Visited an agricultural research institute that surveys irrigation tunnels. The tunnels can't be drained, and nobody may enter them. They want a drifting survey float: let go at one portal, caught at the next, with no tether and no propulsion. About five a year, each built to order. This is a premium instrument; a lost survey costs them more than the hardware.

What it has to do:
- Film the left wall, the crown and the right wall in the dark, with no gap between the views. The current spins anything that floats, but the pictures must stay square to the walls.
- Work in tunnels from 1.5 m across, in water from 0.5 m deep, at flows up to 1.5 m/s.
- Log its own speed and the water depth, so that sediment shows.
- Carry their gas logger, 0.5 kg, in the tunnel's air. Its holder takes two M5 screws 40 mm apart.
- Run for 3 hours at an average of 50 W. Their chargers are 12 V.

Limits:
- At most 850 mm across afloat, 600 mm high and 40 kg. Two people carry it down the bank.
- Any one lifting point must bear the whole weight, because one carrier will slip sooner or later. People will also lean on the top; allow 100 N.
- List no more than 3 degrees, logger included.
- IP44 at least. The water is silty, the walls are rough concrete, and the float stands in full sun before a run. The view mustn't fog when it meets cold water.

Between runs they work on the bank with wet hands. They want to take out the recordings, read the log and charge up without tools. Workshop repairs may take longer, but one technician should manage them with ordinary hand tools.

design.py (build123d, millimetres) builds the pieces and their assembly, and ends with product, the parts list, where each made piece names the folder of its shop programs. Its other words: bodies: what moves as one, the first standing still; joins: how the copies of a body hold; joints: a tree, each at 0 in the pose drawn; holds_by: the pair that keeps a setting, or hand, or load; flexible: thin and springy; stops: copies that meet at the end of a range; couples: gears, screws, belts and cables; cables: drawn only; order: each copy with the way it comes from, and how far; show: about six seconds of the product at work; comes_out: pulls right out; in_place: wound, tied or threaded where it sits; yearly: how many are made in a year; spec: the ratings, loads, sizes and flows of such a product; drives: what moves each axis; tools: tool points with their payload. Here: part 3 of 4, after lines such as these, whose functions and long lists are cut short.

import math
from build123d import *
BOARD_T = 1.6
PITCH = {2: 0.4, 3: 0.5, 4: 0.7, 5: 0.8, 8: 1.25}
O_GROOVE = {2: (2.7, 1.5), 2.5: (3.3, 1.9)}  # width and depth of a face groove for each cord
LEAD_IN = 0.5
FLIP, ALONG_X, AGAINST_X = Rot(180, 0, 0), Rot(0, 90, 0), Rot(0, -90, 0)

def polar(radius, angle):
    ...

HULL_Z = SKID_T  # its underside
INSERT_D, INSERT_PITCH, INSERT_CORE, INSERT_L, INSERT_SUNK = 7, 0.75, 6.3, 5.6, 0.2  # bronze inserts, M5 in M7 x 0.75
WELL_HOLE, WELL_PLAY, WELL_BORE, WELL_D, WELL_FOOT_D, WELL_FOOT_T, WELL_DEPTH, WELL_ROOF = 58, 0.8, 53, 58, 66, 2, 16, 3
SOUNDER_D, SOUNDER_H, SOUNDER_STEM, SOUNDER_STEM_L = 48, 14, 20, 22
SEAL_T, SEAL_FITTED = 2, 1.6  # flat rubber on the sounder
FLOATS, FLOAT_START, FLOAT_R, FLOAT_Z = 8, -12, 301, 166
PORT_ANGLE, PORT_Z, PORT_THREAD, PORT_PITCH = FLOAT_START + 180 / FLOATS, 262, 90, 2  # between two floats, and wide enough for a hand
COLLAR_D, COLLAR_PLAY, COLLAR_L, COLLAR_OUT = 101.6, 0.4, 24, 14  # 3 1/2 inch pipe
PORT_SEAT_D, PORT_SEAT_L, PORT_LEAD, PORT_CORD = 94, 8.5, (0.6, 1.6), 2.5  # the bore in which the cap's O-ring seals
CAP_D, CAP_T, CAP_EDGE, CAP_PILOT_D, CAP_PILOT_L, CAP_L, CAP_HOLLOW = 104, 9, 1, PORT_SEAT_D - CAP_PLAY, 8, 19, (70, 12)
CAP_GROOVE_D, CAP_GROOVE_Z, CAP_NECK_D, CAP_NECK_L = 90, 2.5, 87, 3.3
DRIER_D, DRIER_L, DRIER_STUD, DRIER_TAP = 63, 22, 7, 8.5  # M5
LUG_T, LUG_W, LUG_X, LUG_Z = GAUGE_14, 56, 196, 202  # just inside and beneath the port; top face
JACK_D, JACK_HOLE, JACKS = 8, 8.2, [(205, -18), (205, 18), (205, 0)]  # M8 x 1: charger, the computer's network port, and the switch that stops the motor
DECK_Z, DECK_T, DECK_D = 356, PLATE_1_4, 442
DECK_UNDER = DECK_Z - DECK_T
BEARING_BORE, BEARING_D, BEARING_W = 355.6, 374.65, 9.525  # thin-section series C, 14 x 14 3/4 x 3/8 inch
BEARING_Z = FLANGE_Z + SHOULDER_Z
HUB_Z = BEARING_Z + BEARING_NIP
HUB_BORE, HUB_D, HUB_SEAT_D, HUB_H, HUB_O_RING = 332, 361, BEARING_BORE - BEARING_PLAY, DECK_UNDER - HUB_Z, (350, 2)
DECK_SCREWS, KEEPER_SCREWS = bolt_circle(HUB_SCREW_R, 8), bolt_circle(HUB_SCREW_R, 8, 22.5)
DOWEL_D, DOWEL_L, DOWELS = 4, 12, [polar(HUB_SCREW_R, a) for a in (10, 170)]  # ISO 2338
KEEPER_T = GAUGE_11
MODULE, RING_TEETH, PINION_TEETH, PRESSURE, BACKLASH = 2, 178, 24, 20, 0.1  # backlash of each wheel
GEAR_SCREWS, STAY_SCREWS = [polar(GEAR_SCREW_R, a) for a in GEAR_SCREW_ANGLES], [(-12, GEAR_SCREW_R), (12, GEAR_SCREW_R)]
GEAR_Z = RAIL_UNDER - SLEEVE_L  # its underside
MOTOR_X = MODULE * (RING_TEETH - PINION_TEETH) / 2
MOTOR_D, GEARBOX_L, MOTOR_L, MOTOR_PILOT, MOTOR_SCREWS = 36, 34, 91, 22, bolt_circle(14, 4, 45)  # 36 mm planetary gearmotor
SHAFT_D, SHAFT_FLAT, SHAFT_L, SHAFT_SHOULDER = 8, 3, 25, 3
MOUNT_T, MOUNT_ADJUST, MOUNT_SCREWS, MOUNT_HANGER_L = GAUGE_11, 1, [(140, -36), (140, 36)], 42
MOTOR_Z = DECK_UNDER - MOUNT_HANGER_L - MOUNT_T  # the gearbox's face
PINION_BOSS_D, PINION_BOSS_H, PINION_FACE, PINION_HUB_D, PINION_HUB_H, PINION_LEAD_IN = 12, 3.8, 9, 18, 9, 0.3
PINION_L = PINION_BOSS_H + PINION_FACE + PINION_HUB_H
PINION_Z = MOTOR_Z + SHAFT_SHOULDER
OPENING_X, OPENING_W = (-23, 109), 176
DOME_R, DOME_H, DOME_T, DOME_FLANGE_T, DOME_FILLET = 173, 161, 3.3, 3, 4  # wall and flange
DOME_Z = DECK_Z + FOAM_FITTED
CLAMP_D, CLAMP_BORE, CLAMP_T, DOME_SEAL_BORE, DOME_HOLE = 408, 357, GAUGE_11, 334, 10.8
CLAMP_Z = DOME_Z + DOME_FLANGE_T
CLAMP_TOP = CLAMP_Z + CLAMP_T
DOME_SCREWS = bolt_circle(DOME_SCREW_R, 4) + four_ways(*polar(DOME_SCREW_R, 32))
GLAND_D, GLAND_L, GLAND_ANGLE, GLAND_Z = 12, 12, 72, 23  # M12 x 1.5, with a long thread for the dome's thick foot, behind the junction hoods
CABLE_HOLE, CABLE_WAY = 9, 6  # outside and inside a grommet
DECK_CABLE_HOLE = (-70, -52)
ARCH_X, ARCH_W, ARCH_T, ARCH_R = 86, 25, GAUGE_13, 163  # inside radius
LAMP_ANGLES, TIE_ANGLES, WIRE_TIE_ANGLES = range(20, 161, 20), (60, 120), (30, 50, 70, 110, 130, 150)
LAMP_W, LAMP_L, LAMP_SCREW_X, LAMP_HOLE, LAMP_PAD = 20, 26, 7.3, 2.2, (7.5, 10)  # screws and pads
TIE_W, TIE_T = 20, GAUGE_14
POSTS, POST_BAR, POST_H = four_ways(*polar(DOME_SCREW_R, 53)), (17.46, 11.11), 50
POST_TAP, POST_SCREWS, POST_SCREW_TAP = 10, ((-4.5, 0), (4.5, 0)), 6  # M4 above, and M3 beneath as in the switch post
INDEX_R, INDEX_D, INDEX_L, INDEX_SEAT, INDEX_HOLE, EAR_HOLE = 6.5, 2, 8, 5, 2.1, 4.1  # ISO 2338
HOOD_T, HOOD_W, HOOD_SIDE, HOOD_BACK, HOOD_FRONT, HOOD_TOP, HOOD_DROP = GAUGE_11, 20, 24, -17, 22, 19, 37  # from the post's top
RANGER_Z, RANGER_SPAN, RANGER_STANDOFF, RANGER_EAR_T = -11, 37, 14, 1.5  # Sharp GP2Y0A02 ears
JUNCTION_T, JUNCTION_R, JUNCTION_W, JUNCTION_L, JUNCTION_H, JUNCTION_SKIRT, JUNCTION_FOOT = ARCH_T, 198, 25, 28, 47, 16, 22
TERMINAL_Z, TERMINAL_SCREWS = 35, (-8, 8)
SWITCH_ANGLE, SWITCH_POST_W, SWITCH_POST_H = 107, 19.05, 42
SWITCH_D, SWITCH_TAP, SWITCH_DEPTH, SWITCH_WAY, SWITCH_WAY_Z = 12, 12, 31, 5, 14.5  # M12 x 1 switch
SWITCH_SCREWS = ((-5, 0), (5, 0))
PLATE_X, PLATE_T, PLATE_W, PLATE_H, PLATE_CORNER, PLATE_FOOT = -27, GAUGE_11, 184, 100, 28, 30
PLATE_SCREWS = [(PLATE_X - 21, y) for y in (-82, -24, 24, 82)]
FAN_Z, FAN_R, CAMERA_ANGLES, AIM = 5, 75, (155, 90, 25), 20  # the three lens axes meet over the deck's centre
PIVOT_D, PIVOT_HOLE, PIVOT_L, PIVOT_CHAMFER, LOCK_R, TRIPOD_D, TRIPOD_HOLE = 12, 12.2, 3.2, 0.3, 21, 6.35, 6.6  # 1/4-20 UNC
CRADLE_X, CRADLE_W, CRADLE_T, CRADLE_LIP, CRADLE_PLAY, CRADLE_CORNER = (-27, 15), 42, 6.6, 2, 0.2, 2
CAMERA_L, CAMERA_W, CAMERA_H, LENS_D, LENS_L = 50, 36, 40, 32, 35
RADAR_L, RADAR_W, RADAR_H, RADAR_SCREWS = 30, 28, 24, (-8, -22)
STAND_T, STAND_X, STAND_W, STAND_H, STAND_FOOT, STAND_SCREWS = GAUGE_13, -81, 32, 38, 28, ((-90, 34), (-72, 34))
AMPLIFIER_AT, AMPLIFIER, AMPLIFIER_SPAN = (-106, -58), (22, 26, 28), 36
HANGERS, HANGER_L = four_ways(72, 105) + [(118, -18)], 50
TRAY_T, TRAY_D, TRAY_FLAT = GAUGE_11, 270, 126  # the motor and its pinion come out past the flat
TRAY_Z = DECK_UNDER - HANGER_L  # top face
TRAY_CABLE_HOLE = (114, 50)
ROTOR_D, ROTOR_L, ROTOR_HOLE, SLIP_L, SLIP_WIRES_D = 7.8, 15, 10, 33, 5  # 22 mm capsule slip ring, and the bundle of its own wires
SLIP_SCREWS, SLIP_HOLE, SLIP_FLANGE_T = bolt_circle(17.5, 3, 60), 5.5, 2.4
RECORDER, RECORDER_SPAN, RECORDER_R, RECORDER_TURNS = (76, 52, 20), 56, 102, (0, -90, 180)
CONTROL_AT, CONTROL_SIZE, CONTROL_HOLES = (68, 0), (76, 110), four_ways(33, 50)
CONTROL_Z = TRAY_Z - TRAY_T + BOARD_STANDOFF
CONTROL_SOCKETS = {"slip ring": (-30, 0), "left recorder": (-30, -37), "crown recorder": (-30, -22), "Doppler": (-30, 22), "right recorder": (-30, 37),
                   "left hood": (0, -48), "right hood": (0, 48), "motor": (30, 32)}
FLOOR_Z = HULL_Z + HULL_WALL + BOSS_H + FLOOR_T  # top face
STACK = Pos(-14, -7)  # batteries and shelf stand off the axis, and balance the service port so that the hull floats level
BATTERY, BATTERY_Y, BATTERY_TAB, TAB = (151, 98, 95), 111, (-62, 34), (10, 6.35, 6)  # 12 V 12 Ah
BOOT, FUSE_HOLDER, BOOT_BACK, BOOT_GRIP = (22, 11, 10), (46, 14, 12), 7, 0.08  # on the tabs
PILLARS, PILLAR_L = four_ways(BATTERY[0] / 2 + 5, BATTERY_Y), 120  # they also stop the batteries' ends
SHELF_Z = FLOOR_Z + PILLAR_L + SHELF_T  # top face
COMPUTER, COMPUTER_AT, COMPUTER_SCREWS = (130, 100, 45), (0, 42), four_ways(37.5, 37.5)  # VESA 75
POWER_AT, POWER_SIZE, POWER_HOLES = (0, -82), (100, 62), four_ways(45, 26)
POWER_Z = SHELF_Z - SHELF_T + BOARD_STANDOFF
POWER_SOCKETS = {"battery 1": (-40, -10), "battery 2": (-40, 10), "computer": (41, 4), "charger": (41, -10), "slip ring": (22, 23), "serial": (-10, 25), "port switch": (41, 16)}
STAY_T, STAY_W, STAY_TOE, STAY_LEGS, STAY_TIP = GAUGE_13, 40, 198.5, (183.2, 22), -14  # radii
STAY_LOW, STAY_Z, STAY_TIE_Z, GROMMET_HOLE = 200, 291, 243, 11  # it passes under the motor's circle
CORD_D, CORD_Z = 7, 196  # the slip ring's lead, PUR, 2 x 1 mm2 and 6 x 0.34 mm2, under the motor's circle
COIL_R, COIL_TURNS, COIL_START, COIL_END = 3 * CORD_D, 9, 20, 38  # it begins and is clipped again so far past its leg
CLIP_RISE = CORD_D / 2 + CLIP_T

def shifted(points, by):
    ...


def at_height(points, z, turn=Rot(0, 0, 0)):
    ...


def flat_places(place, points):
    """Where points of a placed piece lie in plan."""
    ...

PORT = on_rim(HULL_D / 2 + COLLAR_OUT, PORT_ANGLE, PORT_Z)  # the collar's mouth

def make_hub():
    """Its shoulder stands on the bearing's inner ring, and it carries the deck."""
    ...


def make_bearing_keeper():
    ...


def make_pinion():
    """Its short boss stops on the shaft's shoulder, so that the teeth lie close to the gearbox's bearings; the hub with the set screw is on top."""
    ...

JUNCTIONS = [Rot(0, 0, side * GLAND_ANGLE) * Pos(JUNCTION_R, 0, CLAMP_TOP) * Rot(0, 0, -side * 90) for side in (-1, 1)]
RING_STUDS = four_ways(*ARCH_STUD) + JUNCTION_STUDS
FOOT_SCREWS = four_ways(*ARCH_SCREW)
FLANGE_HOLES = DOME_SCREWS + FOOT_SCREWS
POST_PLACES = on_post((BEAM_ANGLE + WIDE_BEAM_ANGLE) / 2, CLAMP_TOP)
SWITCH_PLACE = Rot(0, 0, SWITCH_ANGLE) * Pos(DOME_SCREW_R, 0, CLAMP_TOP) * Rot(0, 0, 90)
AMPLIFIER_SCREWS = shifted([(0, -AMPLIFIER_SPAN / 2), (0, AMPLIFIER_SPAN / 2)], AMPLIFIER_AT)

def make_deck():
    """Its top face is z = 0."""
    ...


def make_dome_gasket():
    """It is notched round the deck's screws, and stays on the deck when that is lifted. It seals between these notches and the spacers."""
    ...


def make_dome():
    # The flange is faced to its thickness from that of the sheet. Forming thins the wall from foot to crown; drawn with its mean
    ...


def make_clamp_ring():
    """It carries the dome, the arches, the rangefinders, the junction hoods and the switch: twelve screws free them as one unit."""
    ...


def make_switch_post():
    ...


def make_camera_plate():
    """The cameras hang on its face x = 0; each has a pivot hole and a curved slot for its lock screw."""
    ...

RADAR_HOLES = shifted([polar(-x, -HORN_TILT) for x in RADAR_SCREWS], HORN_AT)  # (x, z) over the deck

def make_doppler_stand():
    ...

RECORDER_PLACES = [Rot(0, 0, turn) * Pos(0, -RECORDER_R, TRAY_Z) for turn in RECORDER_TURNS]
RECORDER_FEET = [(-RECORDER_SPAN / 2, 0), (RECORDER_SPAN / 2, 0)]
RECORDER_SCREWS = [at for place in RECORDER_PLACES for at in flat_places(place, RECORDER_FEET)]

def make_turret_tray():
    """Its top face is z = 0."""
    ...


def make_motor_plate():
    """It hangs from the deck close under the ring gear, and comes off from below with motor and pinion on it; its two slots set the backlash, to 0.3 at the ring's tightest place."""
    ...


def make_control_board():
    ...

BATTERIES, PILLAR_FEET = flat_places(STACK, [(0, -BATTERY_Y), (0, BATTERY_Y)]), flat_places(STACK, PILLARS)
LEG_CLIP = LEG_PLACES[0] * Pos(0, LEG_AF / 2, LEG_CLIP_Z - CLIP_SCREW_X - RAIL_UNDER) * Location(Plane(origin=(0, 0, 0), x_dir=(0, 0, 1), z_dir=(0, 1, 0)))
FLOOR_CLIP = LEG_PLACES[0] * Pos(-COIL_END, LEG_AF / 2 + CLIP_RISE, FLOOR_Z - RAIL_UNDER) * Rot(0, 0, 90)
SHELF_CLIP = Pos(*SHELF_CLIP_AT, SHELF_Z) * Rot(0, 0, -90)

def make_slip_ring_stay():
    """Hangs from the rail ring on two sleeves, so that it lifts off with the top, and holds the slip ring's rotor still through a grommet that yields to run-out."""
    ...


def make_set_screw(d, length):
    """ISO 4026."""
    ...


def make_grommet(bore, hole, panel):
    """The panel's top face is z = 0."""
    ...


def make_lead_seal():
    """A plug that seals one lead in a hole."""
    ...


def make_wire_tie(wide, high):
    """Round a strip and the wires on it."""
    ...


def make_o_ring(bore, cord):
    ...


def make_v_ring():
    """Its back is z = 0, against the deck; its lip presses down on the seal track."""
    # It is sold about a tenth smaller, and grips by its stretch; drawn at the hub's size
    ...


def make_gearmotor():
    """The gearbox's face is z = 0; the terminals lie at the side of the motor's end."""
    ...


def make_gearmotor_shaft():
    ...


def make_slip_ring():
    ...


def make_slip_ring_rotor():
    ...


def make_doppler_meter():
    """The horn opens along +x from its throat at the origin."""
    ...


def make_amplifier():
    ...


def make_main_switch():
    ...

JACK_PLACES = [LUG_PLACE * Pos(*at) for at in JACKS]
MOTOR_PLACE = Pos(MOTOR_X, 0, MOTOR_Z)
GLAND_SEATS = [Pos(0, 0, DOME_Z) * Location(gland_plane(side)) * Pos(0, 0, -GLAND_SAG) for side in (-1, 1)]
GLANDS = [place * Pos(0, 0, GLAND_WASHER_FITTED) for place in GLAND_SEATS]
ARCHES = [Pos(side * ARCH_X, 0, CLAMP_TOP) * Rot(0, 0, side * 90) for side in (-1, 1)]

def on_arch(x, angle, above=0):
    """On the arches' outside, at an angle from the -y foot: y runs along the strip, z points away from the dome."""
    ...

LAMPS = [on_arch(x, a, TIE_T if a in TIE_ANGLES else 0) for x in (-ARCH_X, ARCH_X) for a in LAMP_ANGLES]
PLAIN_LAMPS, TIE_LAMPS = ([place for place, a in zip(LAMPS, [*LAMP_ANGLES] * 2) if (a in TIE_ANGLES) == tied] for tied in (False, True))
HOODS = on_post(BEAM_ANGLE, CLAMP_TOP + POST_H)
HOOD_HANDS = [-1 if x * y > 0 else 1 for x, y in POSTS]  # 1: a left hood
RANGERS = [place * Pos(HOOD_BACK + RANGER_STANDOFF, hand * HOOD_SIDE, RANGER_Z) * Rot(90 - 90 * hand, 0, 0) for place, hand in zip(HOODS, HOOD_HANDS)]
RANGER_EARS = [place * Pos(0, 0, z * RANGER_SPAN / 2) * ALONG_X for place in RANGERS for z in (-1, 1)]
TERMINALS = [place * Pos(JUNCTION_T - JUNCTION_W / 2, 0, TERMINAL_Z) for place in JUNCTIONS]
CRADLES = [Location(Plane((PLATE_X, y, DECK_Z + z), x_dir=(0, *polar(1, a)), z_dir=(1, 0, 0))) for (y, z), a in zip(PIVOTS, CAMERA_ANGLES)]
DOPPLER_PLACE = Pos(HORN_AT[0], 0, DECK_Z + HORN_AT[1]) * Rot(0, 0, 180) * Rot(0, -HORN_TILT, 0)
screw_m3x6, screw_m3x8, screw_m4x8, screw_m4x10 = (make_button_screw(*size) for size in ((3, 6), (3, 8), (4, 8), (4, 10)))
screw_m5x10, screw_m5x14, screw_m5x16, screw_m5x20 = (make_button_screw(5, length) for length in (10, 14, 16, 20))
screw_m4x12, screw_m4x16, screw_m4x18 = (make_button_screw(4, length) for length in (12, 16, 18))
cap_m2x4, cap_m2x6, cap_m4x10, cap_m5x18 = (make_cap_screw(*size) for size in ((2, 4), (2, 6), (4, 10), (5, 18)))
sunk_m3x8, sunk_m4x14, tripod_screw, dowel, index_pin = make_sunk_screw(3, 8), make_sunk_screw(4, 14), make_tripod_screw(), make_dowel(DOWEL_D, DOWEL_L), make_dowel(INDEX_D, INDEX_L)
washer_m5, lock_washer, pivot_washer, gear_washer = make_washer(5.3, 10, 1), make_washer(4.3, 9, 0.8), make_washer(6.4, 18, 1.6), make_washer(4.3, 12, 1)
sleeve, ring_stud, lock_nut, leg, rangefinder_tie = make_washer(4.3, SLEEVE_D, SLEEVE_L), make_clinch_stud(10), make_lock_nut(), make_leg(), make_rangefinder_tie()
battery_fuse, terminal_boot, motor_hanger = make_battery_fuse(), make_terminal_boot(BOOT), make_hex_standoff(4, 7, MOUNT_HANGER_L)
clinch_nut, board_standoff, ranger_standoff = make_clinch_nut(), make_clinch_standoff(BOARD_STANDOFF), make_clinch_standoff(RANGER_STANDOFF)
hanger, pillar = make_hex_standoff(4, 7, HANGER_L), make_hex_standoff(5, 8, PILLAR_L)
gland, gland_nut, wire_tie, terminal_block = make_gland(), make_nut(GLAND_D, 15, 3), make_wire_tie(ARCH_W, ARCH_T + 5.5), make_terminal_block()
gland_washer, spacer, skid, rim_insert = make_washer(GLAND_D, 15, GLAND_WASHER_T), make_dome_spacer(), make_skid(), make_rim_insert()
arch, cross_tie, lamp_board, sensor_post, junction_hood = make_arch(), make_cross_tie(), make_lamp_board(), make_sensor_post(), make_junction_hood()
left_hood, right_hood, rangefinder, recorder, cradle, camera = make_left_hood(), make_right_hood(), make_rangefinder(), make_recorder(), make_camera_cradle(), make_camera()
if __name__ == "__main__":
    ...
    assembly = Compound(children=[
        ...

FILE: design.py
        Rot(0, 0, 90) * make_slip_ring_stay(),  # Slip ring stay-1
        *[place * screw_m4x18 for place in at_height(STAY_SCREWS, GEAR_Z - STAY_T, FLIP)],  # Stay screw
        Pos(0, 0, STAY_Z) * make_grommet(ROTOR_D - 0.4, GROMMET_HOLE, STAY_T),  # Grommet-1
        Pos(0, STAY_LEGS[1] + STAY_T / 2, STAY_TIE_Z) * Rot(90, 0, 0) * make_wire_tie(STAY_W, STAY_T + CORD_D),  # Lead tie-1
        Pos(0, 0, HUB_Z) * make_hub(),  # Hub-1
        Pos(0, 0, DECK_UNDER) * make_v_ring(),  # V-ring-1
        Pos(0, 0, DECK_UNDER - O_GROOVE[HUB_O_RING[1]][1] + HUB_O_RING[1] / 2) * make_o_ring(*HUB_O_RING),  # Hub O-ring-1
        Pos(0, 0, BEARING_Z - KEEPER_T) * make_bearing_keeper(),  # Bearing keeper-1
        *[place * screw_m4x10 for place in at_height(KEEPER_SCREWS, BEARING_Z - KEEPER_T, FLIP)],  # Keeper screw

        Pos(0, 0, DECK_Z) * make_deck(),  # Deck-1
        *[place * dowel for place in at_height(DOWELS, DECK_Z - DOWEL_L - LEAD_IN)],  # Deck dowel
        *[place * sunk_m4x14 for place in at_height(DECK_SCREWS, DECK_Z)],  # Deck screw
        *[place * hanger for place in at_height(HANGERS, TRAY_Z)],  # Tray hanger
        *[place * motor_hanger for place in at_height(MOUNT_SCREWS, DECK_UNDER - MOUNT_HANGER_L)],  # Motor hanger
        *[place * sunk_m4x14 for place in at_height(HANGERS + MOUNT_SCREWS, DECK_Z)],  # Hanger screw
        Pos(*DECK_CABLE_HOLE, DECK_Z) * make_grommet(CABLE_WAY, CABLE_HOLE, DECK_T),  # Deck grommet-1
        Pos(0, 0, TRAY_Z) * make_turret_tray(),  # Turret tray-1
        Pos(*TRAY_CABLE_HOLE, TRAY_Z) * make_grommet(CABLE_WAY, CABLE_HOLE, TRAY_T),  # Tray grommet-1
        *[place * screw_m4x10 for place in at_height(HANGERS, TRAY_Z - TRAY_T, FLIP)],  # Tray screw
        Pos(0, 0, MOTOR_Z) * make_motor_plate(),  # Motor plate-1
        *[place * lock_washer for place in at_height(MOUNT_SCREWS, MOTOR_Z, FLIP)],  # Motor plate washer
        *[place * screw_m4x12 for place in at_height(MOUNT_SCREWS, MOTOR_Z - 0.8, FLIP)],  # Motor plate screw
        MOTOR_PLACE * make_gearmotor(),  # Gearmotor-1
        MOTOR_PLACE * make_gearmotor_shaft(),  # Gearmotor shaft-1
        *[place * screw_m3x8 for place in at_height(shifted(MOTOR_SCREWS, (MOTOR_X, 0)), MOTOR_Z + MOUNT_T)],  # Motor screw
        Pos(MOTOR_X, 0, PINION_Z) * make_pinion(),  # Pinion-1
        Pos(MOTOR_X + SHAFT_FLAT + 6, 0, PINION_Z + PINION_L - PINION_HUB_H / 2) * ALONG_X * make_set_screw(4, 6),  # Pinion set screw-1
        Pos(0, 0, TRAY_Z) * make_slip_ring(),  # Slip ring-1
        Pos(0, 0, TRAY_Z) * make_slip_ring_rotor(),  # Slip ring rotor-1
        *[place * screw_m4x8 for place in at_height(SLIP_SCREWS, TRAY_Z + SLIP_FLANGE_T)],  # Slip ring screw
        *[place * clinch_nut for place in at_height(SLIP_SCREWS, TRAY_Z - TRAY_T, FLIP)],  # Slip ring nut
        *[place * recorder for place in RECORDER_PLACES],  # Recorder
        *[place * screw_m3x8 for place in at_height(RECORDER_SCREWS, TRAY_Z - TRAY_T, FLIP)],  # Recorder screw
        *[place * board_standoff for place in at_height(shifted(CONTROL_HOLES, CONTROL_AT), TRAY_Z - TRAY_T)],  # Control board standoff
        Pos(*CONTROL_AT, CONTROL_Z) * make_control_board(),  # Control board-1
        *[place * screw_m3x6 for place in at_height(shifted(CONTROL_HOLES, CONTROL_AT), CONTROL_Z + BOARD_T)],  # Control board screw

        Pos(PLATE_X, 0, DECK_Z) * make_camera_plate(),  # Camera plate-1
        *[place * screw_m4x10 for place in at_height(PLATE_SCREWS, DECK_Z + PLATE_T)],  # Camera plate screw
        *[place * cradle for place in CRADLES],  # Camera cradle
        *[place * Pos(0, 0, CRADLE_T) * camera for place in CRADLES],  # Camera
        *[place * Pos(0, 0, -PIVOT_L) * FLIP * pivot_washer for place in CRADLES],  # Pivot washer
        *[place * Pos(0, 0, -PIVOT_L - 1.6) * FLIP * tripod_screw for place in CRADLES],  # Tripod screw
        *[place * Pos(-LOCK_R, 0, -PLATE_T) * FLIP * lock_washer for place in CRADLES],  # Lock washer
        *[place * Pos(-LOCK_R, 0, -PLATE_T - 0.8) * FLIP * cap_m4x10 for place in CRADLES],  # Lock screw
        Pos(STAND_X, RADAR_W / 2, DECK_Z) * Rot(0, 0, 90) * make_doppler_stand(),  # Doppler stand-1
        *[place * screw_m4x8 for place in at_height(STAND_SCREWS, DECK_Z + STAND_T)],  # Stand screw
        DOPPLER_PLACE * make_doppler_meter(),  # Doppler meter-1
        *[Pos(x, RADAR_W / 2 + STAND_T, DECK_Z + z) * Rot(-90, 0, 0) * screw_m3x8 for x, z in RADAR_HOLES],  # Doppler screw
        Pos(*AMPLIFIER_AT, DECK_Z) * make_amplifier(),  # Doppler amplifier-1
        *[place * screw_m3x8 for place in at_height(AMPLIFIER_SCREWS, DECK_Z + 1.5)],  # Amplifier screw

        Pos(0, 0, DECK_Z) * make_dome_gasket(),  # Dome gasket-1
        *[place * spacer for place in at_height(FLANGE_HOLES, DECK_Z)],  # Dome spacer
        Pos(0, 0, DOME_Z) * make_dome(),  # Dome-1
        *[place * gland for place in GLANDS],  # Gland
        *[place * gland_washer for place in GLAND_SEATS],  # Gland washer
        *[place * Pos(0, 0, -DOME_T - 0.1) * FLIP * gland_nut for place in GLAND_SEATS],  # Gland nut
        Pos(0, 0, CLAMP_Z) * make_clamp_ring(),  # Clamp ring-1
        *[place * ring_stud for place in at_height(RING_STUDS, CLAMP_Z)],  # Ring stud
        *[place * lock_nut for place in at_height(RING_STUDS, CLAMP_TOP + ARCH_T)],  # Foot nut
        *[place * screw_m5x14 for place in at_height(DOME_SCREWS, CLAMP_TOP)],  # Dome screw
        *[place * screw_m5x16 for place in at_height(FOOT_SCREWS, CLAMP_TOP + ARCH_T)],  # Foot screw
        *[place * arch for place in ARCHES],  # Arch
        *[on_arch(0, a) * cross_tie for a in TIE_ANGLES],  # Cross tie
        *[place * lamp_board for place in LAMPS],  # Lamp board
        *[place * Pos(x, 0, BOARD_T) * cap_m2x4 for place in PLAIN_LAMPS for x in (-LAMP_SCREW_X, LAMP_SCREW_X)],  # Lamp screw
        *[place * Pos(x, 0, BOARD_T) * cap_m2x6 for place in TIE_LAMPS for x in (-LAMP_SCREW_X, LAMP_SCREW_X)],  # Tie screw
        *[on_arch(x, a, -ARCH_T - 0.01) * wire_tie for x in (-ARCH_X, ARCH_X) for a in WIRE_TIE_ANGLES],  # Wire tie
        *[place * sensor_post for place in POST_PLACES],  # Sensor post
        *[place * Pos(x, y, -CLAMP_T) * FLIP * sunk_m3x8 for place in POST_PLACES for x, y in POST_SCREWS],  # Sensor post screw
        *[place * Pos(INDEX_R, 0, POST_H - INDEX_SEAT) * index_pin for place in POST_PLACES],  # Index pin
        *[place * left_hood for place in HOODS[1::2]],  # Left hood
        *[place * right_hood for place in HOODS[::2]],  # Right hood
        *[place * Pos(0, 0, HOOD_T) * screw_m4x10 for place in HOODS],  # Hood screw
        *[place * Pos(0, 0, -RANGER_STANDOFF) * ranger_standoff for place in RANGER_EARS],  # Rangefinder standoff
        *[place * rangefinder for place in RANGERS],  # Rangefinder
        *[place * Pos(0, 0, RANGER_EAR_T) * screw_m3x6 for place in RANGER_EARS],  # Rangefinder screw
        *[place * rangefinder_tie for place in RANGERS],  # Rangefinder tie
        *[place * junction_hood for place in JUNCTIONS],  # Junction hood
        *[place * terminal_block for place in TERMINALS],  # Terminal block
        *[place * Pos(-JUNCTION_T, y) * AGAINST_X * screw_m3x6 for place in TERMINALS for y in TERMINAL_SCREWS],  # Terminal screw
        SWITCH_PLACE * make_switch_post(),  # Switch post-1
        *[SWITCH_PLACE * Pos(x, y, -CLAMP_T) * FLIP * sunk_m3x8 for x, y in SWITCH_SCREWS],  # Switch post screw
        SWITCH_PLACE * Pos(0, 0, SWITCH_POST_H) * make_main_switch(),  # Main switch-1
        SWITCH_PLACE * Pos(-SWITCH_POST_W / 2, 0, SWITCH_WAY_Z) * AGAINST_X * make_lead_seal(),  # Lead seal-1
    ])


# ================================================================ the product
def copies(name, count, first=1):
    return [f"{name}-{k}" for k in range(first, first + count)]


def made(folder, material, finish, **more):
    return {"folder": folder, "material": material, "finish": finish, **more}


def tapped(d, points, start, end, pitch=None):
    """Tapped holes along z."""
    return [{"male": False, "d": d, "pitch": pitch or PITCH[d], "from": [x, y, start], "to": [x, y, end]} for x, y in points]


def stud(d, pitch, start, end):
    return [{"male": True, "d": d, "pitch": pitch, "from": [0, 0, start], "to": [0, 0, end]}]


def put(names, way=(0, 0, 1), travel=40):
    return {"put": [names] if isinstance(names, str) else names, "from": [round(v, 5) for v in way], "travel": travel}


def axis_of(place, local=(0, 0, 1)):
    return tuple((place * Pos(local)).position - place.position)


def each(name, places, local=(0, 0, 1), travel=30, count=1):
    """A step for the copies at each place, which come in along that place's axis."""
    return [put(copies(name, count, count * k + 1), axis_of(place, local), travel) for k, place in enumerate(places)]


STAINLESS, PLATE_ALU, SHEET_ALU, EPDM = "stainless steel 304", "aluminium 6061-T6", "aluminium 5052-H32", "rubber EPDM"
UP, DOWN, CENTRE = (0, 0, 1), (0, 0, -1), [(0, 0)]
# The screws are stainless, with a nylon locking patch: liquid lockers craze acrylic.
SCREWS = {
    "ISO4762 M2x4": ["Lamp screw"], "ISO4762 M2x6": ["Tie screw"],
    "ISO7380 M3x6": ["Power board screw", "Control board screw", "Rangefinder screw", "Terminal screw"],
    "ISO7380 M3x8": ["Motor screw", "Recorder screw", "Doppler screw", "Amplifier screw"],
    "ISO7380 M4x8": ["Strap screw", "Computer screw", "Slip ring screw", "Stand screw", "Clip screw"],
    "ISO7380 M4x10": ["Keeper screw", "Tray screw", "Camera plate screw", "Hood screw"], "ISO7380 M4x12": ["Motor plate screw", "Track screw"],
    "ISO7380 M4x16": ["Ring gear screw"], "ISO7380 M4x18": ["Stay screw"], "ISO7380 M5x10": ["Floor screw", "Pillar screw", "Shelf screw"],
    "ISO7380 M5x14": ["Dome screw"], "ISO7380 M5x16": ["Foot screw"], "ISO7380 M5x20": ["Handle screw"],
    "ISO4762 M4x10": ["Lock screw"], "ISO4762 M5x18": ["Rim screw"], "ISO4026 M4x6": ["Pinion set screw"],
    "ISO10642 M3x8": ["Switch post screw", "Sensor post screw"], "ISO10642 M4x14": ["Deck screw", "Hanger screw"],
    "ISO7089 M4": ["Lock washer", "Motor plate washer"], "ISO7089 M5": ["Rim washer"], "ISO2338 4x12": ["Deck dowel"], "ISO2338 2x8": ["Index pin"],
    "ISO4035 M20x1.5": ["Sounder nut"], "ISO4035 M8x1": ["Socket nut"], "ISO10511 M3": ["Foot nut"], "STUD M3x10": ["Ring stud"],
    "CLINCH M4": ["Strap nut", "Slip ring nut", "Clip nut"], "STANDOFF M3x10": ["Power board standoff", "Control board standoff"], "STANDOFF M3x14": ["Rangefinder standoff"],
}
BEARING = "thin-section four-point ball bearing, stainless, greased, 355.6 x 374.65 x 9.525"
GEARMOTOR = "DC planetary gear motor 36 mm, brushed, 12 V 21 W, 400 rpm, 0.5 N m rated at 2.9 A, 1.3 N m peak, 8 mm shaft on two ball bearings for 120 N radial"
SLIP_RING = "capsule slip ring 22 mm, 18 ways of 2 A"
AIMS = ("left aim", "crown aim", "right aim")
CAMERA_BODIES = ("left camera", "crown camera", "right camera")
CAMERA_SET = ("Camera cradle", "Camera", "Pivot washer", "Tripod screw", "Lock washer", "Lock screw")
TURRET = {"Bearing inner ring": 1, "Hub": 1, "Bearing keeper": 1, "Keeper screw": 8, "Deck": 1, "Deck dowel": 2, "Deck screw": 8, "Tray hanger": 5, "Hanger screw": 7,
          "Turret tray": 1, "Tray screw": 5, "Gearmotor": 1, "Motor screw": 4, "Slip ring": 1, "Slip ring screw": 3, "Recorder": 3, "Recorder screw": 6,
          "Control board standoff": 4, "Control board": 1, "Control board screw": 4, "Camera plate": 1, "Camera plate screw": 4, "Doppler stand": 1, "Stand screw": 2,
          "Doppler meter": 1, "Doppler screw": 2, "Doppler amplifier": 1, "Amplifier screw": 2, "Dome gasket": 1, "Dome": 1, "Gland": 2, "Gland nut": 2, "Clamp ring": 1,
          "Dome screw": 8, "Foot screw": 4, "Arch": 2, "Cross tie": 2, "Lamp board": 16, "Lamp screw": 24, "Tie screw": 8, "Wire tie": 12, "Sensor post": 4, "Left hood": 2, "Right hood": 2,
          "Hood screw": 4, "Rangefinder standoff": 8, "Rangefinder": 4, "Rangefinder screw": 8, "Junction hood": 2, "Terminal block": 2, "Terminal screw": 4,
          "Switch post": 1, "Switch post screw": 2, "Main switch": 1, "Lead seal": 1, "Deck grommet": 1, "Tray grommet": 1, "V-ring": 1, "Hub O-ring": 1, "Dome spacer": 12,
          "Gland washer": 2, "Motor plate": 1, "Motor plate washer": 2, "Motor plate screw": 2, "Motor hanger": 2, "Slip ring nut": 3,
          "Ring stud": 8, "Foot nut": 8, "Sensor post screw": 8, "Index pin": 4, "Rangefinder tie": 4}
HOOD_NAMES = ("Right hood-1", "Left hood-1", "Right hood-2", "Left hood-2")
RATIO = RING_TEETH / PINION_TEETH

RED, BLACK, GREY = "red rubber", "black rubber", "grey rubber"


def lead(d, finish, body, *corners, start=None):
    """A cable through its corners, each rounded to 3.5 diameters; start names the body of its first point, if that is another."""
    points = [Vector(corner) for corner in corners]
    ways = [(b - a).normalized() for a, b in zip(points, points[1:])]
    through = [(start or body, points[0], ways[0])]
    for corner, before, after in zip(points[1:], ways, ways[1:]):
        back = 3.5 * d * math.tan(math.radians(before.get_angle(after)) / 2)
        through += [(body, corner - before * back, before), (body, corner + after * back, after)] if back > d else [(body, corner, (before + after).normalized())]
    through.append((body, points[-1], ways[-1]))
    return {"d": d, "finish": finish, "through": [[on, [round(v, 2) for v in at], [round(v, 3) for v in way]] for on, at, way in through]}


def coiled_lead(d, finish, body, before, inward, half_turns, after):
    """A lead with a coiled length between its two runs of corners; inward points from the coil's start to its axis."""
    first, last = lead(d, finish, body, *before), lead(d, finish, body, *after)
    start, inward, quarters = Vector(before[-1]), Vector(inward), 2 * half_turns
    heading, gain = (start - Vector(before[-2])).normalized(), Vector(after[0]) - start - inward * 2 * (half_turns % 2)
    for k in range(1, quarters):
        cos, sin = polar(1, 90 * k)
        at = start + gain * (k / quarters) + inward * (1 - cos) + heading * inward.length * sin
        way = heading * cos + inward.normalized() * sin + gain / (math.pi * half_turns * inward.length)
        first["through"].append([body, [round(v, 2) for v in at], [round(v, 3) for v in way]])
    return {**first, "through": first["through"] + last["through"]}


def on(place, *points):
    return [(place * Pos(*point)).position for point in points]


def socket(board, name, rise):
    """From above a socket of the power or control board down into it."""
    (x, y), z = (flat_places(STACK * Pos(*POWER_AT), [POWER_SOCKETS[name]])[0], POWER_Z) if board == "power" else (shifted([CONTROL_SOCKETS[name]], CONTROL_AT)[0], CONTROL_Z)
    return [(x, y, z + BOARD_T + rise), (x, y, z + BOARD_T)]


def hull_cables():
    tab_z, rotor_z, port_z = FLOOR_Z + BATTERY[2] + TAB[2] - 1, TRAY_Z - ROTOR_L, SHELF_Z + 20
    port_x, tied_y, cables = COMPUTER[0] / 2, STAY_LEGS[1] - (STAY_T + CORD_D) / 2, []
    for k, (middle, y) in enumerate(BATTERIES, 1):
        for pole, colour, cover in ((-1, RED, FUSE_HOLDER), (1, BLACK, BOOT)):
            (x, to, high), (_, _, low) = socket("power", f"battery {k}", 22 + 6 * k)
            to, out, tab_y = to + 2 * pole, middle - 106 - 8 * k - 2 * pole, y + pole * BATTERY_TAB[1]
            cables.append(lead(2.5, colour, "hull", (middle + BATTERY_TAB[0] + BOOT_BACK - cover[0], tab_y, tab_z), (out, tab_y, tab_z),
                               *([(out, to, tab_z)] if k == 2 else []), (out, to, high), (x, to, high), (x, to, low)))
    to_leg, coil_top = on(LEG_CLIP, (0, 60, CLIP_RISE), (0, -COIL_START, CLIP_RISE))
    coil_foot, past_floor = on(FLOOR_CLIP, (0, COIL_START - COIL_END, CLIP_RISE), (0, 26, CLIP_RISE))
    plug, (charger, data, port_switch) = socket("power", "slip ring", 45), (on(place, (0, 0, -13), (0, 0, port_z - LUG_Z)) for place in JACK_PLACES)
    to_shelf, past_shelf = on(STACK * SHELF_CLIP, (0, 50, CLIP_RISE), (0, -78, CLIP_RISE))
    return cables + [
        lead(3.5, RED, "hull", *charger, *socket("power", "charger", 30)),
        lead(2, BLACK, "hull", *port_switch, *socket("power", "port switch", 45)),
        lead(3.5, GREY, "hull", *data, *on(STACK, (port_x + 30, 65, port_z), (port_x, 65, port_z))),
        lead(3, BLACK, "hull", *on(STACK, (port_x, 10, port_z), (port_x + 20, 10, port_z), (port_x + 20, -50, port_z + 18)), *socket("power", "computer", 30)),
        lead(3, GREY, "hull", *on(STACK, (-port_x, 20, port_z), (-port_x - 16, 20, port_z), (-port_x - 16, -25, port_z + 14)), *socket("power", "serial", 25)),
        # The top's only lead. Its coil, 63 long when free, stands stretched between a clip on a leg and one on the floor, all beneath the motor, so that it never has slack;
        # it pays out 0.8 m when the top is set down beside the hull. A third clip holds the lead in front of its plug.
        # The rotor's own wires are spliced to it at the tie, six to each power core; drawn as one lead
        coiled_lead(CORD_D, GREY, "hull", [(0, 0, rotor_z), (0, 0, rotor_z - 12), (0, tied_y, rotor_z - 28), (0, tied_y, CORD_Z), (70, tied_y, CORD_Z), to_leg, coil_top],
                    axis_of(LEG_CLIP, (0, 0, COIL_R)), 2 * COIL_TURNS, [coil_foot, past_floor, to_shelf, past_shelf, (past_shelf.X, past_shelf.Y, plug[0][2]), *plug]),
        lead(3, BLACK, "hull", (0, 0, HULL_Z + WELL_DEPTH - SEAL_FITTED + SOUNDER_STEM_L), (0, 0, 70), *on(STACK, (105, 40, 90), (105, 40, port_z), (port_x, 40, port_z)))]


def turret_cables():
    (hole_x, hole_y), motor_end, high = TRAY_CABLE_HOLE, MOTOR_Z - MOTOR_L + 5, CONTROL_Z + 28
    face, middle = RECORDER[1] / 2, RECORDER[2] / 2
    power = [on(place, (28, face, middle), (28, face + 14, middle)) for place in RECORDER_PLACES]
    video = [on(place, (10, face + 16, middle + 24), (10, face + 16, middle), (10, face, middle)) for place in RECORDER_PLACES]
    radar, amplifier_hole = on(DOPPLER_PLACE, (-RADAR_L / 2, RADAR_W / 2 + 5, 0), (-RADAR_L / 2, RADAR_W / 2 + 18, 0)), DECK_CABLE_HOLE
    box_x, box_y = AMPLIFIER_AT
    cables = [
        lead(SLIP_WIRES_D, GREY, "turret", (0, 0, TRAY_Z + SLIP_L), (0, 0, TRAY_Z + SLIP_L + 18), *socket("control", "slip ring", 42.4)),
        lead(3.2, RED, "turret", (MOTOR_X - MOTOR_D / 2 - 4, 0, motor_end), (hole_x, 0, motor_end), (hole_x, hole_y, motor_end + 20), (hole_x, hole_y, high + 2), *socket("control", "motor", 28.4)),
        lead(2.5, RED, "turret", *power[0], (28, -57, high - 3), *socket("control", "left recorder", 22)),
        lead(2.5, RED, "turret", *power[1], (-56, -28, high - 6), *socket("control", "crown recorder", 20)),
        lead(2.5, RED, "turret", *power[2], (-28, 57, high - 2), (10, 32, high - 2), *socket("control", "right recorder", 24)),
        lead(2.5, BLACK, "turret", *radar, (box_x + 4, radar[1].Y, DECK_Z + 20), (box_x + 4, box_y + AMPLIFIER[1] / 2, DECK_Z + 20)),
        lead(2.5, BLACK, "turret", (box_x + AMPLIFIER[0] / 2, amplifier_hole[1], DECK_Z + 11), (*amplifier_hole, DECK_Z + 11), (*amplifier_hole, high - 5),
             (-40, 24, high - 5), *socket("control", "Doppler", 21))]
    for body, place, way, (x, y) in zip(CAMERA_BODIES, CRADLES, video, ((26, -22), (-14, -16), (26, 22))):
        back = on(place * Pos(0, 0, CRADLE_T + CAMERA_H / 2), (-CAMERA_L / 2 - 8, 0, 0), (-CAMERA_L / 2 - 26, 0, 0))
        cables.append(lead(2.5, BLACK, "turret", *back, (x, y, DECK_Z + 2), (x, y, way[0].Z), *way, start=body))
    # The dome's two leads go down through the deck's opening. Their coils let the dome be set aside, and their plugs are then in reach from above.
    for side, gland, junction, name in zip((-1, 1), GLANDS, JUNCTIONS, ("left hood", "right hood")):
        plug, coil_z, coil_r, edge, drop_x = socket("control", name, 32), CONTROL_Z + 17, 14, side * (OPENING_W / 2 - 5), OPENING_X[1] - 14
        coil_end = (CONTROL_AT[0] - 2 * coil_r, edge - side * 2 * coil_r)
        cables.append(coiled_lead(4, BLACK, "turret", [*on(junction, (-5, side * 12, TERMINAL_Z - 6)), *on(gland, (0, 0, 31), (0, 0, -30)), (drop_x, edge + side * 14, DECK_Z + 12),
                                                       (drop_x, edge, DECK_Z), (drop_x, edge, coil_z)], (0, -side * coil_r, 0), 17, [(*coil_end, coil_z), (*coil_end, plug[0][2]), *plug]))
    return cables


def outside_cables():
    wire, (pad_x, pad_y), edge = 1.3, LAMP_PAD, ARCH_X - LAMP_W / 2 - 1.4

    def along(x, angles, above):
        return [on_arch(x, a, above).position for a in angles]

    def from_terminal(side, way, level):
        """Out of the front of a terminal block, by one of its eight ways."""
        x, z = 2.5 + 2.4 * way, -3 + 6 * level
        return on(TERMINALS[side > 0], (x, side * 13, z), (x, side * (21 + way), z))

    def over_tie(side, level):
        """From a terminal block up the +x arch, across the tie, and down the -x arch."""
        turn = lambda a: 90 + side * (90 - a)
        above, climb = 1.2 + 1.7 * level, [turn(a) for a in range(14, 51, 6)]
        return [*from_terminal(side, level, 0), (edge + 6, side * 203, CLAMP_TOP + 16 + 2 * level), (edge + 1, side * (171 + 1.7 * level), CLAMP_TOP + 18),
                *along(edge, climb, above), *along(edge, [turn(54), turn(59 + level)], above + TIE_T), *along(-edge, [turn(59 + level), turn(54)], above + TIE_T), *along(-edge, climb[::-1], above)]

    cables = []
    for first in (0, len(LAMP_ANGLES)):
        for k, angle in enumerate(LAMP_ANGLES[:-1], first):
            x = LAMPS[k].position.X
            for pole, colour in ((-1, RED), (1, BLACK)):
                cables.append(lead(wire, colour, "turret", *on(LAMPS[k], (pole * pad_x, pad_y, BOARD_T + wire / 2), (pole * pad_x, pad_y + 5, BOARD_T + wire / 2)),
                                   *along(x + pole * (pad_x + 1.5), [angle + 10], 1.4),
                                   *on(LAMPS[k + 1], (pole * pad_x, -pad_y - 5, BOARD_T + wire / 2), (pole * pad_x, -pad_y, BOARD_T + wire / 2))))
    for pole, colour in ((-1, RED), (1, BLACK)):
        cables.append(lead(wire, colour, "turret", *from_terminal(-1, 2 + (pole > 0), 1), (ARCH_X + pole * 5, -196, CLAMP_TOP + 24), (ARCH_X + pole * pad_x, -169, CLAMP_TOP + 22),
                           *on(LAMPS[len(LAMP_ANGLES)], (pole * pad_x, -pad_y - 5, BOARD_T + wire / 2), (pole * pad_x, -pad_y, BOARD_T + wire / 2))))
    last = LAMPS[len(LAMP_ANGLES) - 1]
    for level, (pole, colour) in enumerate(((1, BLACK), (-1, RED)), 1):
        cables.append(lead(wire, colour, "turret", *over_tie(1, level), (-edge + 7, 172 + level, CLAMP_TOP + 22), (-edge + 7, 174 + level, CLAMP_TOP + 9), (-ARCH_X + pole * pad_x, 174 + level, CLAMP_TOP + 9),
                           *on(last, (pole * pad_x, pad_y + 8, BOARD_T + wire / 2), (pole * pad_x, pad_y, BOARD_T + wire / 2))))
    for place, hand, (x, y) in zip(HOODS, HOOD_HANDS, POSTS):
        side, plug = (1 if y > 0 else -1), HOOD_BACK + RANGER_STANDOFF + 6
        drop = on(place, (28, 0, -42), (15, hand * (HOOD_SIDE - 9), -30), (15, hand * (HOOD_SIDE - 9), RANGER_Z - 3), (plug, hand * (HOOD_SIDE - 9), RANGER_Z - 3))
        way = [*from_terminal(side, 3, 0), (94, side * 198, CLAMP_TOP + 10)] if x > 0 else [*over_tie(side, 0), (-edge - 2, side * 172, CLAMP_TOP + 22), (-100, side * 190, CLAMP_TOP + 3)]
        cables.append(lead(1.6, RED, "turret", *way, *drop))
    cables.append(lead(2, BLACK, "turret", *from_terminal(1, 0, 1), (70, 212, CLAMP_TOP + 4), (48, 203, CLAMP_TOP - 4), *[(*polar(206.5, a), DECK_Z + 4) for a in range(82, 95, 6)],
                       *on(SWITCH_PLACE, (-32, -13, 0), (-24, -5, 4), (-21, 0, SWITCH_WAY_Z), (0, 0, SWITCH_WAY_Z), (0, 0, SWITCH_POST_H - 20))))
    return cables


# Supply rails. A cable of 1.6 or more across is drawn as one lead with all its cores, and without its plugs
#   12 V battery: two 12 Ah batteries, each behind a 10 A fuse on its own plus tab; a charging socket behind 5 A. It lies inside the service port, so that the cap
#        can't be shut on a charger's lead and the gas escapes. Its sleeve is the one place where the hull is tied to the minus pole.
#   12 V switched: a transistor on the power board ramps it up in 7 ms, with 2.5 A of inrush. It feeds the computer behind 2 A (0.8 A with the sounder), and behind 10 A
#        twelve ways of the slip ring to the control board (2.4 A without the motor, 5.3 A at its rated load, 8.9 A for moments at its limit).
#   Stop: letting out the main switch on the turret disables the motor's bridge at once, by wire. So does the port's switch, by a way of its own, while the cap is off.
#        The main switch's line reaches the power board by one more way.
#        When it has been open for 1 s, or the batteries under 11.3 V for 10 s, that board drops its run line (one way), so that the recorders close their files,
#        shuts the computer down, and cuts the rail 30 s later. It stays off until the switch is pressed anew.
#   12 V on the control board: the yaw motor by a MOSFET bridge (red lead), the Doppler amplifier, and three recorders with their cameras (0.3 A each), which one record line
#        starts and stops together. A shunt in the motor's lead shuts the whole bridge at 6.4 A, driving or braking; after 1.2 s over 3.2 A a timer rests it for 7 s.
#   5 V lamps, 2 x 2 A: one converter for each arch of eight lamps at 160 mA, through the glands and terminal blocks.
#   5 V logic, 2 A: the microcontroller, four rangefinders, which it reads on A0 to A3, and a rate gyro, which holds the heading where they see no wall or disagree with it.
#        Each of the dome's two leads has seven cores: the lamps' plus and return, and the rangefinders' plus, two signals and ground, which has its own way in the
#        terminal block; the seventh is the right lead's switch line.
#        The microcontroller's RS-232 line, with a ground of its own, takes the last three ways, and passes over the power board to the computer's COM port.

product = {
    "name": "Drifting tunnel survey float",
    "yearly": 5,
    "pieces": {
        "Hull": made("hull", STAINLESS, "polished stainless steel"),
        "Hull flange": made("hull_flange", STAINLESS, "stainless steel"),
        "Floor boss": made("floor_boss", STAINLESS, "stainless steel"),
        "Rope eye": made("rope_eye", STAINLESS, "stainless steel"),
        "Rim insert": made("rim_insert", "phosphor bronze", "bronze", threads=stud(INSERT_D, INSERT_PITCH, 0, INSERT_L) + tapped(5, CENTRE, INSERT_L, 0)),
        "Skid": made("skid", STAINLESS, "stainless steel"),
        "Port collar": made("port_collar", STAINLESS, "stainless steel", threads=tapped(PORT_THREAD, CENTRE, -PORT_SEAT_L, -COLLAR_L, PORT_PITCH)),
        "Port cap": made("port_cap", "acetal (POM)", "black plastic",
                         threads=stud(PORT_THREAD, PORT_PITCH, -CAP_PILOT_L - CAP_NECK_L, -CAP_L) + tapped(5, CENTRE, CAP_HOLLOW[1] - CAP_L, CAP_HOLLOW[1] - CAP_L + DRIER_TAP)),
        "Socket lug": made("socket_lug", STAINLESS, "stainless steel"),
        "Sounder well": made("sounder_well", STAINLESS, "stainless steel"),
        "Sounder gasket": made("sounder_gasket", EPDM, "black rubber"),
        "Handle": made("handle", STAINLESS, "polished stainless steel"),
        "Handle saddle": made("handle_saddle", "acetal (POM)", "black plastic"),
        "Handle backer": made("handle_backer", PLATE_ALU, "aluminium"),
        "Floor tray": made("floor_tray", SHEET_ALU, "aluminium"),
        "Battery strap": made("battery_strap", SHEET_ALU, "aluminium"),
        "Battery pad": made("battery_pad", "foam", "black foam"),
        "Shelf": made("shelf", SHEET_ALU, "aluminium"),
        "Slip ring stay": made("slip_ring_stay", SHEET_ALU, "aluminium"),
        "Power board": made("power_board", "FR4", "green plastic"),
        "Rim gasket": made("rim_gasket", "foam", "black foam"),  # closed-cell EPDM
        "Rail ring": made("rail_ring", PLATE_ALU, "aluminium"),
        "Ring gear": made("ring_gear", "acetal (POM)", "white plastic"),
        "Hub": made("hub", PLATE_ALU, "aluminium"),
        "Seal track": made("seal_track", STAINLESS, "stainless steel"),
        "Leg": made("leg", "stainless steel 303", "stainless steel"),
        "Bearing keeper": made("bearing_keeper", STAINLESS, "stainless steel"),
        "Deck": made("deck", PLATE_ALU, "aluminium"),
        "Turret tray": made("turret_tray", SHEET_ALU, "black anodised aluminium"),
        "Motor plate": made("motor_plate", SHEET_ALU, "aluminium"),
        "Pinion": made("pinion", "stainless steel 303", "stainless steel"),
        "Control board": made("control_board", "FR4", "black plastic"),
        "Camera plate": made("camera_plate", SHEET_ALU, "aluminium"),
        "Camera cradle": made("camera_cradle", PLATE_ALU, "black anodised aluminium"),
        "Doppler stand": made("doppler_stand", SHEET_ALU, "aluminium"),
        "Dome gasket": made("dome_gasket", "foam", "black foam"),  # closed-cell EPDM
        "Dome": made("dome", "acrylic", "clear"),
        "Dome spacer": made("dome_spacer", PLATE_ALU, "aluminium"),
        "Clamp ring": made("clamp_ring", SHEET_ALU, "aluminium"),
        "Arch": made("arch", STAINLESS, "stainless steel"),
        "Cross tie": made("cross_tie", STAINLESS, "stainless steel"),
        "Lamp board": made("lamp_board", "FR4", "#12805c plastic"),
        "Sensor post": made("sensor_post", PLATE_ALU, "aluminium"),
        "Left hood": made("left_hood", SHEET_ALU, "aluminium"),
        "Right hood": made("right_hood", SHEET_ALU, "aluminium"),
        "Junction hood": made("junction_hood", SHEET_ALU, "aluminium"),
        "Switch post": made("switch_post", PLATE_ALU, "aluminium"),

        "Net float": {"bought": "EVA net float 144 x 180, bore 32", "material": "EVA", "finish": "#f2b90f plastic", "inside": "#5a0d12 plastic", "grams": 380},
        "Girdle rope": {"bought": "polyester cord 5 mm", "material": "polyester cord", "finish": "white fabric", "grams": 28},
        "Lanyard": {"bought": "polyester cord 5 mm", "material": "polyester cord", "finish": "white fabric", "grams": 12},
        "Depth sounder": {"bought": "ultrasonic depth sounder 200 kHz, 12 V 1 W, M20 stem", "material": "PVC", "finish": "black plastic", "grams": 120, "threads": stud(SOUNDER_STEM, 1.5, 2, SOUNDER_STEM_L)},
        "Battery": {"bought": "sealed lead-acid battery 12 V 12 Ah", "material": "ABS", "finish": "dark grey plastic", "grams": 3600},
        "Computer": {"bought": "fanless box computer 12 V 8 W, with RS-232 and network ports and remote power input", "material": "aluminium", "finish": "black anodised aluminium", "grams": 750, "threads": tapped(4, COMPUTER_SCREWS, 0, 8)},
        "Shelf pillar": {"bought": "hex standoff M5 x 120, female both ends", "material": "aluminium", "finish": "aluminium", "grams": 17,
                         "threads": tapped(5, CENTRE, 0, 15) + tapped(5, CENTRE, PILLAR_L, PILLAR_L - 15)},
        "Tray hanger": {"bought": "hex standoff M4 x 50, female both ends", "material": "stainless steel", "finish": "stainless steel", "grams": 14,
                        "threads": tapped(4, CENTRE, 0, 12) + tapped(4, CENTRE, HANGER_L, HANGER_L - 12)},
        "Motor hanger": {"bought": "hex standoff M4 x 42, female both ends", "material": "stainless steel", "finish": "stainless steel", "grams": 12,
                         "threads": tapped(4, CENTRE, 0, 12) + tapped(4, CENTRE, MOUNT_HANGER_L, MOUNT_HANGER_L - 12)},
        "Grommet": {"bought": "rubber grommet 7.4 x 11", "material": EPDM, "finish": "black rubber", "grams": 1},
        "Deck grommet": {"bought": "rubber grommet 6 x 9, for a 6.4 panel", "material": EPDM, "finish": "black rubber", "grams": 1},
        "Tray grommet": {"bought": "rubber grommet 6 x 9, for a 3 panel", "material": EPDM, "finish": "black rubber", "grams": 1},
        "Lead seal": {"bought": "cable seal 2 x 5.6", "material": "silicone", "finish": "black rubber", "grams": 0.2},
        "Bearing outer ring": {"bought": BEARING, "material": "stainless steel", "finish": "steel", "grams": 230},
        "Bearing inner ring": {"bought": BEARING, "material": "stainless steel", "finish": "steel", "grams": 250},
        "V-ring": {"bought": "V-ring lip seal VL-350 NBR", "material": "rubber NBR", "finish": "black rubber", "grams": 55},
        "Hub O-ring": {"bought": "ORING 350x2", "material": "rubber NBR", "finish": "black rubber"},
        "Track O-ring": {"bought": "ORING 378x2", "material": "rubber NBR", "finish": "black rubber"},
        "Rim O-ring": {"bought": "O-ring 395 x 2.5 NBR", "material": "rubber NBR", "finish": "black rubber", "grams": 8},  # it grips the spigot by 2 % of stretch; drawn as fitted
        "Guide pin": {"bought": "locating pin 6 p6 x 23 with a long taper", "material": "stainless steel", "finish": "stainless steel", "grams": 4},
        "Gear sleeve": {"bought": "round spacer 7 x 4.3, 8 long", "material": "stainless steel", "finish": "stainless steel", "grams": 1.5},
        "Gear washer": {"bought": "large washer ISO 7093 M4", "material": "stainless steel", "finish": "stainless steel", "grams": 0.8},
        "Breather": {"bought": "membrane pressure equaliser M12 x 1.5, IP68, 4 l/min at 7 kPa", "material": "PA6", "finish": "grey plastic", "grams": 3, "threads": stud(GLAND_D, 1.5, 0, -10)},
        "Drier": {"bought": "silica gel canister 40 g, with an M5 stud", "material": "aluminium", "finish": "aluminium", "grams": 60, "threads": stud(5, PITCH[5], 0, DRIER_STUD)},
        "Port O-ring": {"bought": "ORING 90x2.5", "material": "rubber NBR", "finish": "black rubber"},
        "Charging socket": {"bought": "JACK 5.5x2.1", "material": "brass", "finish": "nickel"},
        "Data socket": {"bought": "M8 panel socket, 4 poles, for Ethernet", "material": "brass", "finish": "nickel", "grams": 5, "threads": stud(JACK_D, 1, 0, -8)},
        "Port switch": {"bought": "reed switch in a shouldered M8 x 1 barrel, normally open, 24 V, closes at 1 mT", "material": "brass", "finish": "nickel", "grams": 8, "threads": stud(JACK_D, 1, 0, -8)},
        "Port magnet": {"bought": "neodymium magnet 5 x 10, nickel-plated", "material": "steel", "finish": "nickel", "grams": 1.5},
        "Lead clip": {"bought": "P-clip for a 7 mm cable, M4", "material": "PA6", "finish": "black plastic", "grams": 0.6},
        "Leg foot": {"bought": "FOOT 8x3", "finish": "black rubber"},
        "Battery fuse": {"bought": "insulated battery-tab fuse holder with a 10 A mini blade fuse", "material": "PA6", "finish": "red plastic", "grams": 8},
        "Terminal boot": {"bought": "fully insulated 6.3 mm flag receptacle", "material": "PA6", "finish": "black plastic", "grams": 2},
        **{name: {"bought": "sealing washer 12 x 15 x 1.5", "material": EPDM, "finish": "black rubber", "grams": 0.1} for name in ("Gland washer", "Breather washer")},
        "Gearmotor": {"bought": GEARMOTOR, "material": "steel", "finish": "steel", "grams": 400, "threads": tapped(3, MOTOR_SCREWS, 0, -6)},
        "Gearmotor shaft": {"bought": GEARMOTOR, "material": "steel", "finish": "steel", "grams": 15},
        "Slip ring": {"bought": SLIP_RING, "material": "PA6", "finish": "black plastic", "grams": 35},
        "Slip ring rotor": {"bought": SLIP_RING, "material": "PA6", "finish": "black plastic", "grams": 5},
        "Recorder": {"bought": "SD video recorder 720 x 480, 12 V 2 W, with camera supply and record input", "material": "aluminium", "finish": "black anodised aluminium", "grams": 110, "threads": tapped(3, RECORDER_FEET, 0, 7)},
        "Camera": {"bought": "CCD camera 1/3 inch, 768 x 494, 12 V 1.4 W, with 2.8 mm CS lens", "material": "aluminium", "finish": "black paint", "grams": 160,
                   "threads": tapped(TRIPOD_D, CENTRE, 0, 6.5, 1.27)},
        "Tripod screw": {"bought": "button head screw 1/4-20 UNC x 5/8", "material": "stainless steel", "finish": "stainless steel", "grams": 5, "threads": stud(TRIPOD_D, 1.27, 0, -15.9)},
        "Pivot washer": {"bought": "large washer ISO 7093 M6", "material": "stainless steel", "finish": "stainless steel", "grams": 3},
        "Doppler meter": {"bought": "Doppler speed sensor 24 GHz with horn, 5 V 0.5 W", "material": "aluminium", "finish": "#d8d2c4 paint", "grams": 110,
                          "threads": [{"male": False, "d": 3, "pitch": 0.5, "from": [x, -RADAR_W / 2, 0], "to": [x, 8 - RADAR_W / 2, 0]} for x in RADAR_SCREWS]},
        "Doppler amplifier": {"bought": "Doppler signal amplifier 12 V 0.5 W", "material": "aluminium", "finish": "aluminium", "grams": 35},
        "Rangefinder": {"bought": "infrared distance sensor GP2Y0A02, 20 to 150 cm, 5 V 0.2 W", "material": "ABS", "finish": "black plastic", "grams": 5},
        "Terminal block": {"bought": "potted miniature terminal block, 8 ways, with brass inserts", "material": "PA6", "finish": "black plastic", "grams": 8,
                           "threads": [{"male": False, "d": 3, "pitch": 0.5, "from": [0, y, 0], "to": [6, y, 0]} for y in TERMINAL_SCREWS]},
        "Main switch": {"bought": "latching push switch M12, sealed, 24 V 2 A", "material": "brass", "finish": "black plastic", "grams": 9, "threads": stud(SWITCH_D, 1, 0, -10)},
        "Gland": {"bought": "cable gland M12 x 1.5, IP68, with a 12 mm thread", "material": "PA6", "finish": "black plastic", "grams": 4, "threads": stud(GLAND_D, 1.5, 0, -GLAND_L)},
        **{name: {"bought": "gland lock nut M12 x 1.5", "material": "brass", "finish": "nickel", "grams": 2, "threads": tapped(GLAND_D, CENTRE, 0, 3, 1.5)} for name in ("Gland nut", "Breather nut")},

        "Wire tie": {"bought": "cable tie 2.5 mm", "material": "PA6", "finish": "black plastic", "grams": 0.2, "flexible": True},
        "Lead tie": {"bought": "cable tie 2.5 mm", "material": "PA6", "finish": "black plastic", "grams": 0.3, "flexible": True},
        "Rangefinder tie": {"bought": "cable tie 2.5 mm", "material": "PA6", "finish": "white plastic", "grams": 0.2, "flexible": True},
        "Handle washer": {"bought": "NYLON M5"},
        **{name: {"bought": size, "material": "stainless steel", "finish": "stainless steel"} for size, names in SCREWS.items() for name in names},
    },
    "bodies": {
        "hull": ["Hull-1"],
        "turret": [copy for name, count in TURRET.items() for copy in copies(name, count)],
        "pinion": ["Gearmotor shaft-1", "Pinion-1", "Pinion set screw-1"],
        "cap": ["Port cap-1", "Port O-ring-1", "Drier-1", "Port magnet-1"],
        **{body: [f"{name}-{k}" for name in CAMERA_SET] for k, body in enumerate(CAMERA_BODIES, 1)},
    },
    "joins": [
        *[[copy, "Hull-1", "weld"] for copy in ["Hull flange-1", "Sounder well-1", "Port collar-1", "Socket lug-1", *copies("Floor boss", 4), *copies("Skid", 4), *copies("Rope eye", FLOATS)]],  # TIG fillets
        *[[copy, "Hull-1", "glue"] for copy in copies("Handle backer", 2)],  # bedded in polyurethane sealant, which shuts the handles' holes; the screws carry the load
        ["Girdle rope-1", "Hull-1", "tie"],  # through the eyes
        *[[f"Lanyard-{k}", other, "tie"] for k in range(1, FLOATS + 1) for other in (f"Rope eye-{k}", f"Rope eye-{(k - 2) % FLOATS + 1}", f"Net float-{k}")],
        *[[copy, "Floor tray-1", "press"] for copy in copies("Strap nut", 4) + ["Clip nut-1"]],
        *[[copy, "Clamp ring-1", "press"] for copy in copies("Ring stud", 8)],
        *[[copy, "Shelf-1", "press"] for copy in copies("Power board standoff", 4) + ["Clip nut-2"]],
        *[[copy, "Turret tray-1", "press"] for copy in copies("Control board standoff", 4) + copies("Slip ring nut", 3)],
        *[[copy, HOOD_NAMES[k // 2], "press"] for k, copy in enumerate(copies("Rangefinder standoff", 8))],
        *[[copy, "Hub-1", "press"] for copy in copies("Deck dowel", 2)],
        ["Guide pin-1", "Hull flange-1", "press"],
        ["Port magnet-1", "Port cap-1", "press"],
        *[[f"Index pin-{k}", f"Sensor post-{k}", "press"] for k in range(1, 5)],
        *[[copy, "Clamp ring-1", "press"] for copy in copies("Dome spacer", 12)],
        *[[f"{name}-{k}", f"Battery-{k}", "press"] for name in ("Battery fuse", "Terminal boot") for k in (1, 2)],
        *[[f"Rangefinder tie-{k}", f"Rangefinder-{k}", "tie"] for k in range(1, 5)],
        *[[copy, f"Arch-{k // len(WIRE_TIE_ANGLES) + 1}", "tie"] for k, copy in enumerate(copies("Wire tie", 12))],
        *[[f"Battery pad-{k}", f"Battery strap-{k}", "glue"] for k in (1, 2)],  # self-adhesive, as are both gaskets
        *[[f"Leg foot-{k}", f"Leg-{k}", "glue"] for k in range(1, 5)],
        ["Rim gasket-1", "Rail ring-1", "glue"],
        ["Dome gasket-1", "Deck-1", "glue"],
        ["Grommet-1", "Slip ring stay-1", "snap"],
        ["Deck grommet-1", "Deck-1", "snap"],
        ["Tray grommet-1", "Turret tray-1", "snap"],
        ["Lead seal-1", "Switch post-1", "press"],
        ["Slip ring rotor-1", "Grommet-1", "press"],
        ["Lead tie-1", "Slip ring stay-1", "tie"],
        ["V-ring-1", "Hub-1", "press"],
        ["Rim O-ring-1", "Rail ring-1", "press"],
    ],
    "joints": [
        {"name": "yaw", "type": "hinge", "on": "hull", "moves": "turret", "at": [0, 0, BEARING_Z + BEARING_W / 2], "axis": [0, 0, 1]},
        {"name": "motor", "type": "hinge", "on": "turret", "moves": "pinion", "at": [MOTOR_X, 0, MOTOR_Z], "axis": [0, 0, 1]},
        {"name": "port", "type": "screw", "on": "hull", "moves": "cap", "at": list(PORT.position), "axis": list(axis_of(PORT)), "pitch": PORT_PITCH,
         "range": [0, 360 * (CAP_L - PORT_SEAT_L) / PORT_PITCH], "comes_out": True, "holds_by": ["Port O-ring-1", "Port collar-1"]},
        *[{"name": aim, "type": "hinge", "on": "turret", "moves": body, "at": list(place.position), "axis": [1, 0, 0], "range": [-AIM, AIM], "holds_by": [f"Lock washer-{k}", "Camera plate-1"]}
          for k, (aim, body, place) in enumerate(zip(AIMS, CAMERA_BODIES, CRADLES), 1)],
    ],
    "stops": [{"joint": aim, "at": end, "between": [f"Lock screw-{k}", "Camera plate-1"]} for k, aim in enumerate(AIMS, 1) for end in (-AIM, AIM)],
    "couples": [{"follows": "motor", "drive": "yaw", "ratio": -RATIO, "between": ["Pinion-1", "Ring gear-1"]}],
    # 0.5 N m at 400 rpm and 1.3 N m at the driver's limit, through 7.4 to 1 at 90 %; seal and bearing take about 2.5 N m.
    # A hull that rolls along the wall on its floats at the greatest flow, 1.5 m/s, spins at 230 degrees a second.
    "drives": [{"joint": "yaw", "by": ["Gearmotor-1", "Gearmotor shaft-1"], "rated": 3.3, "peak": 8.6, "speed": 324, "brake": False}],
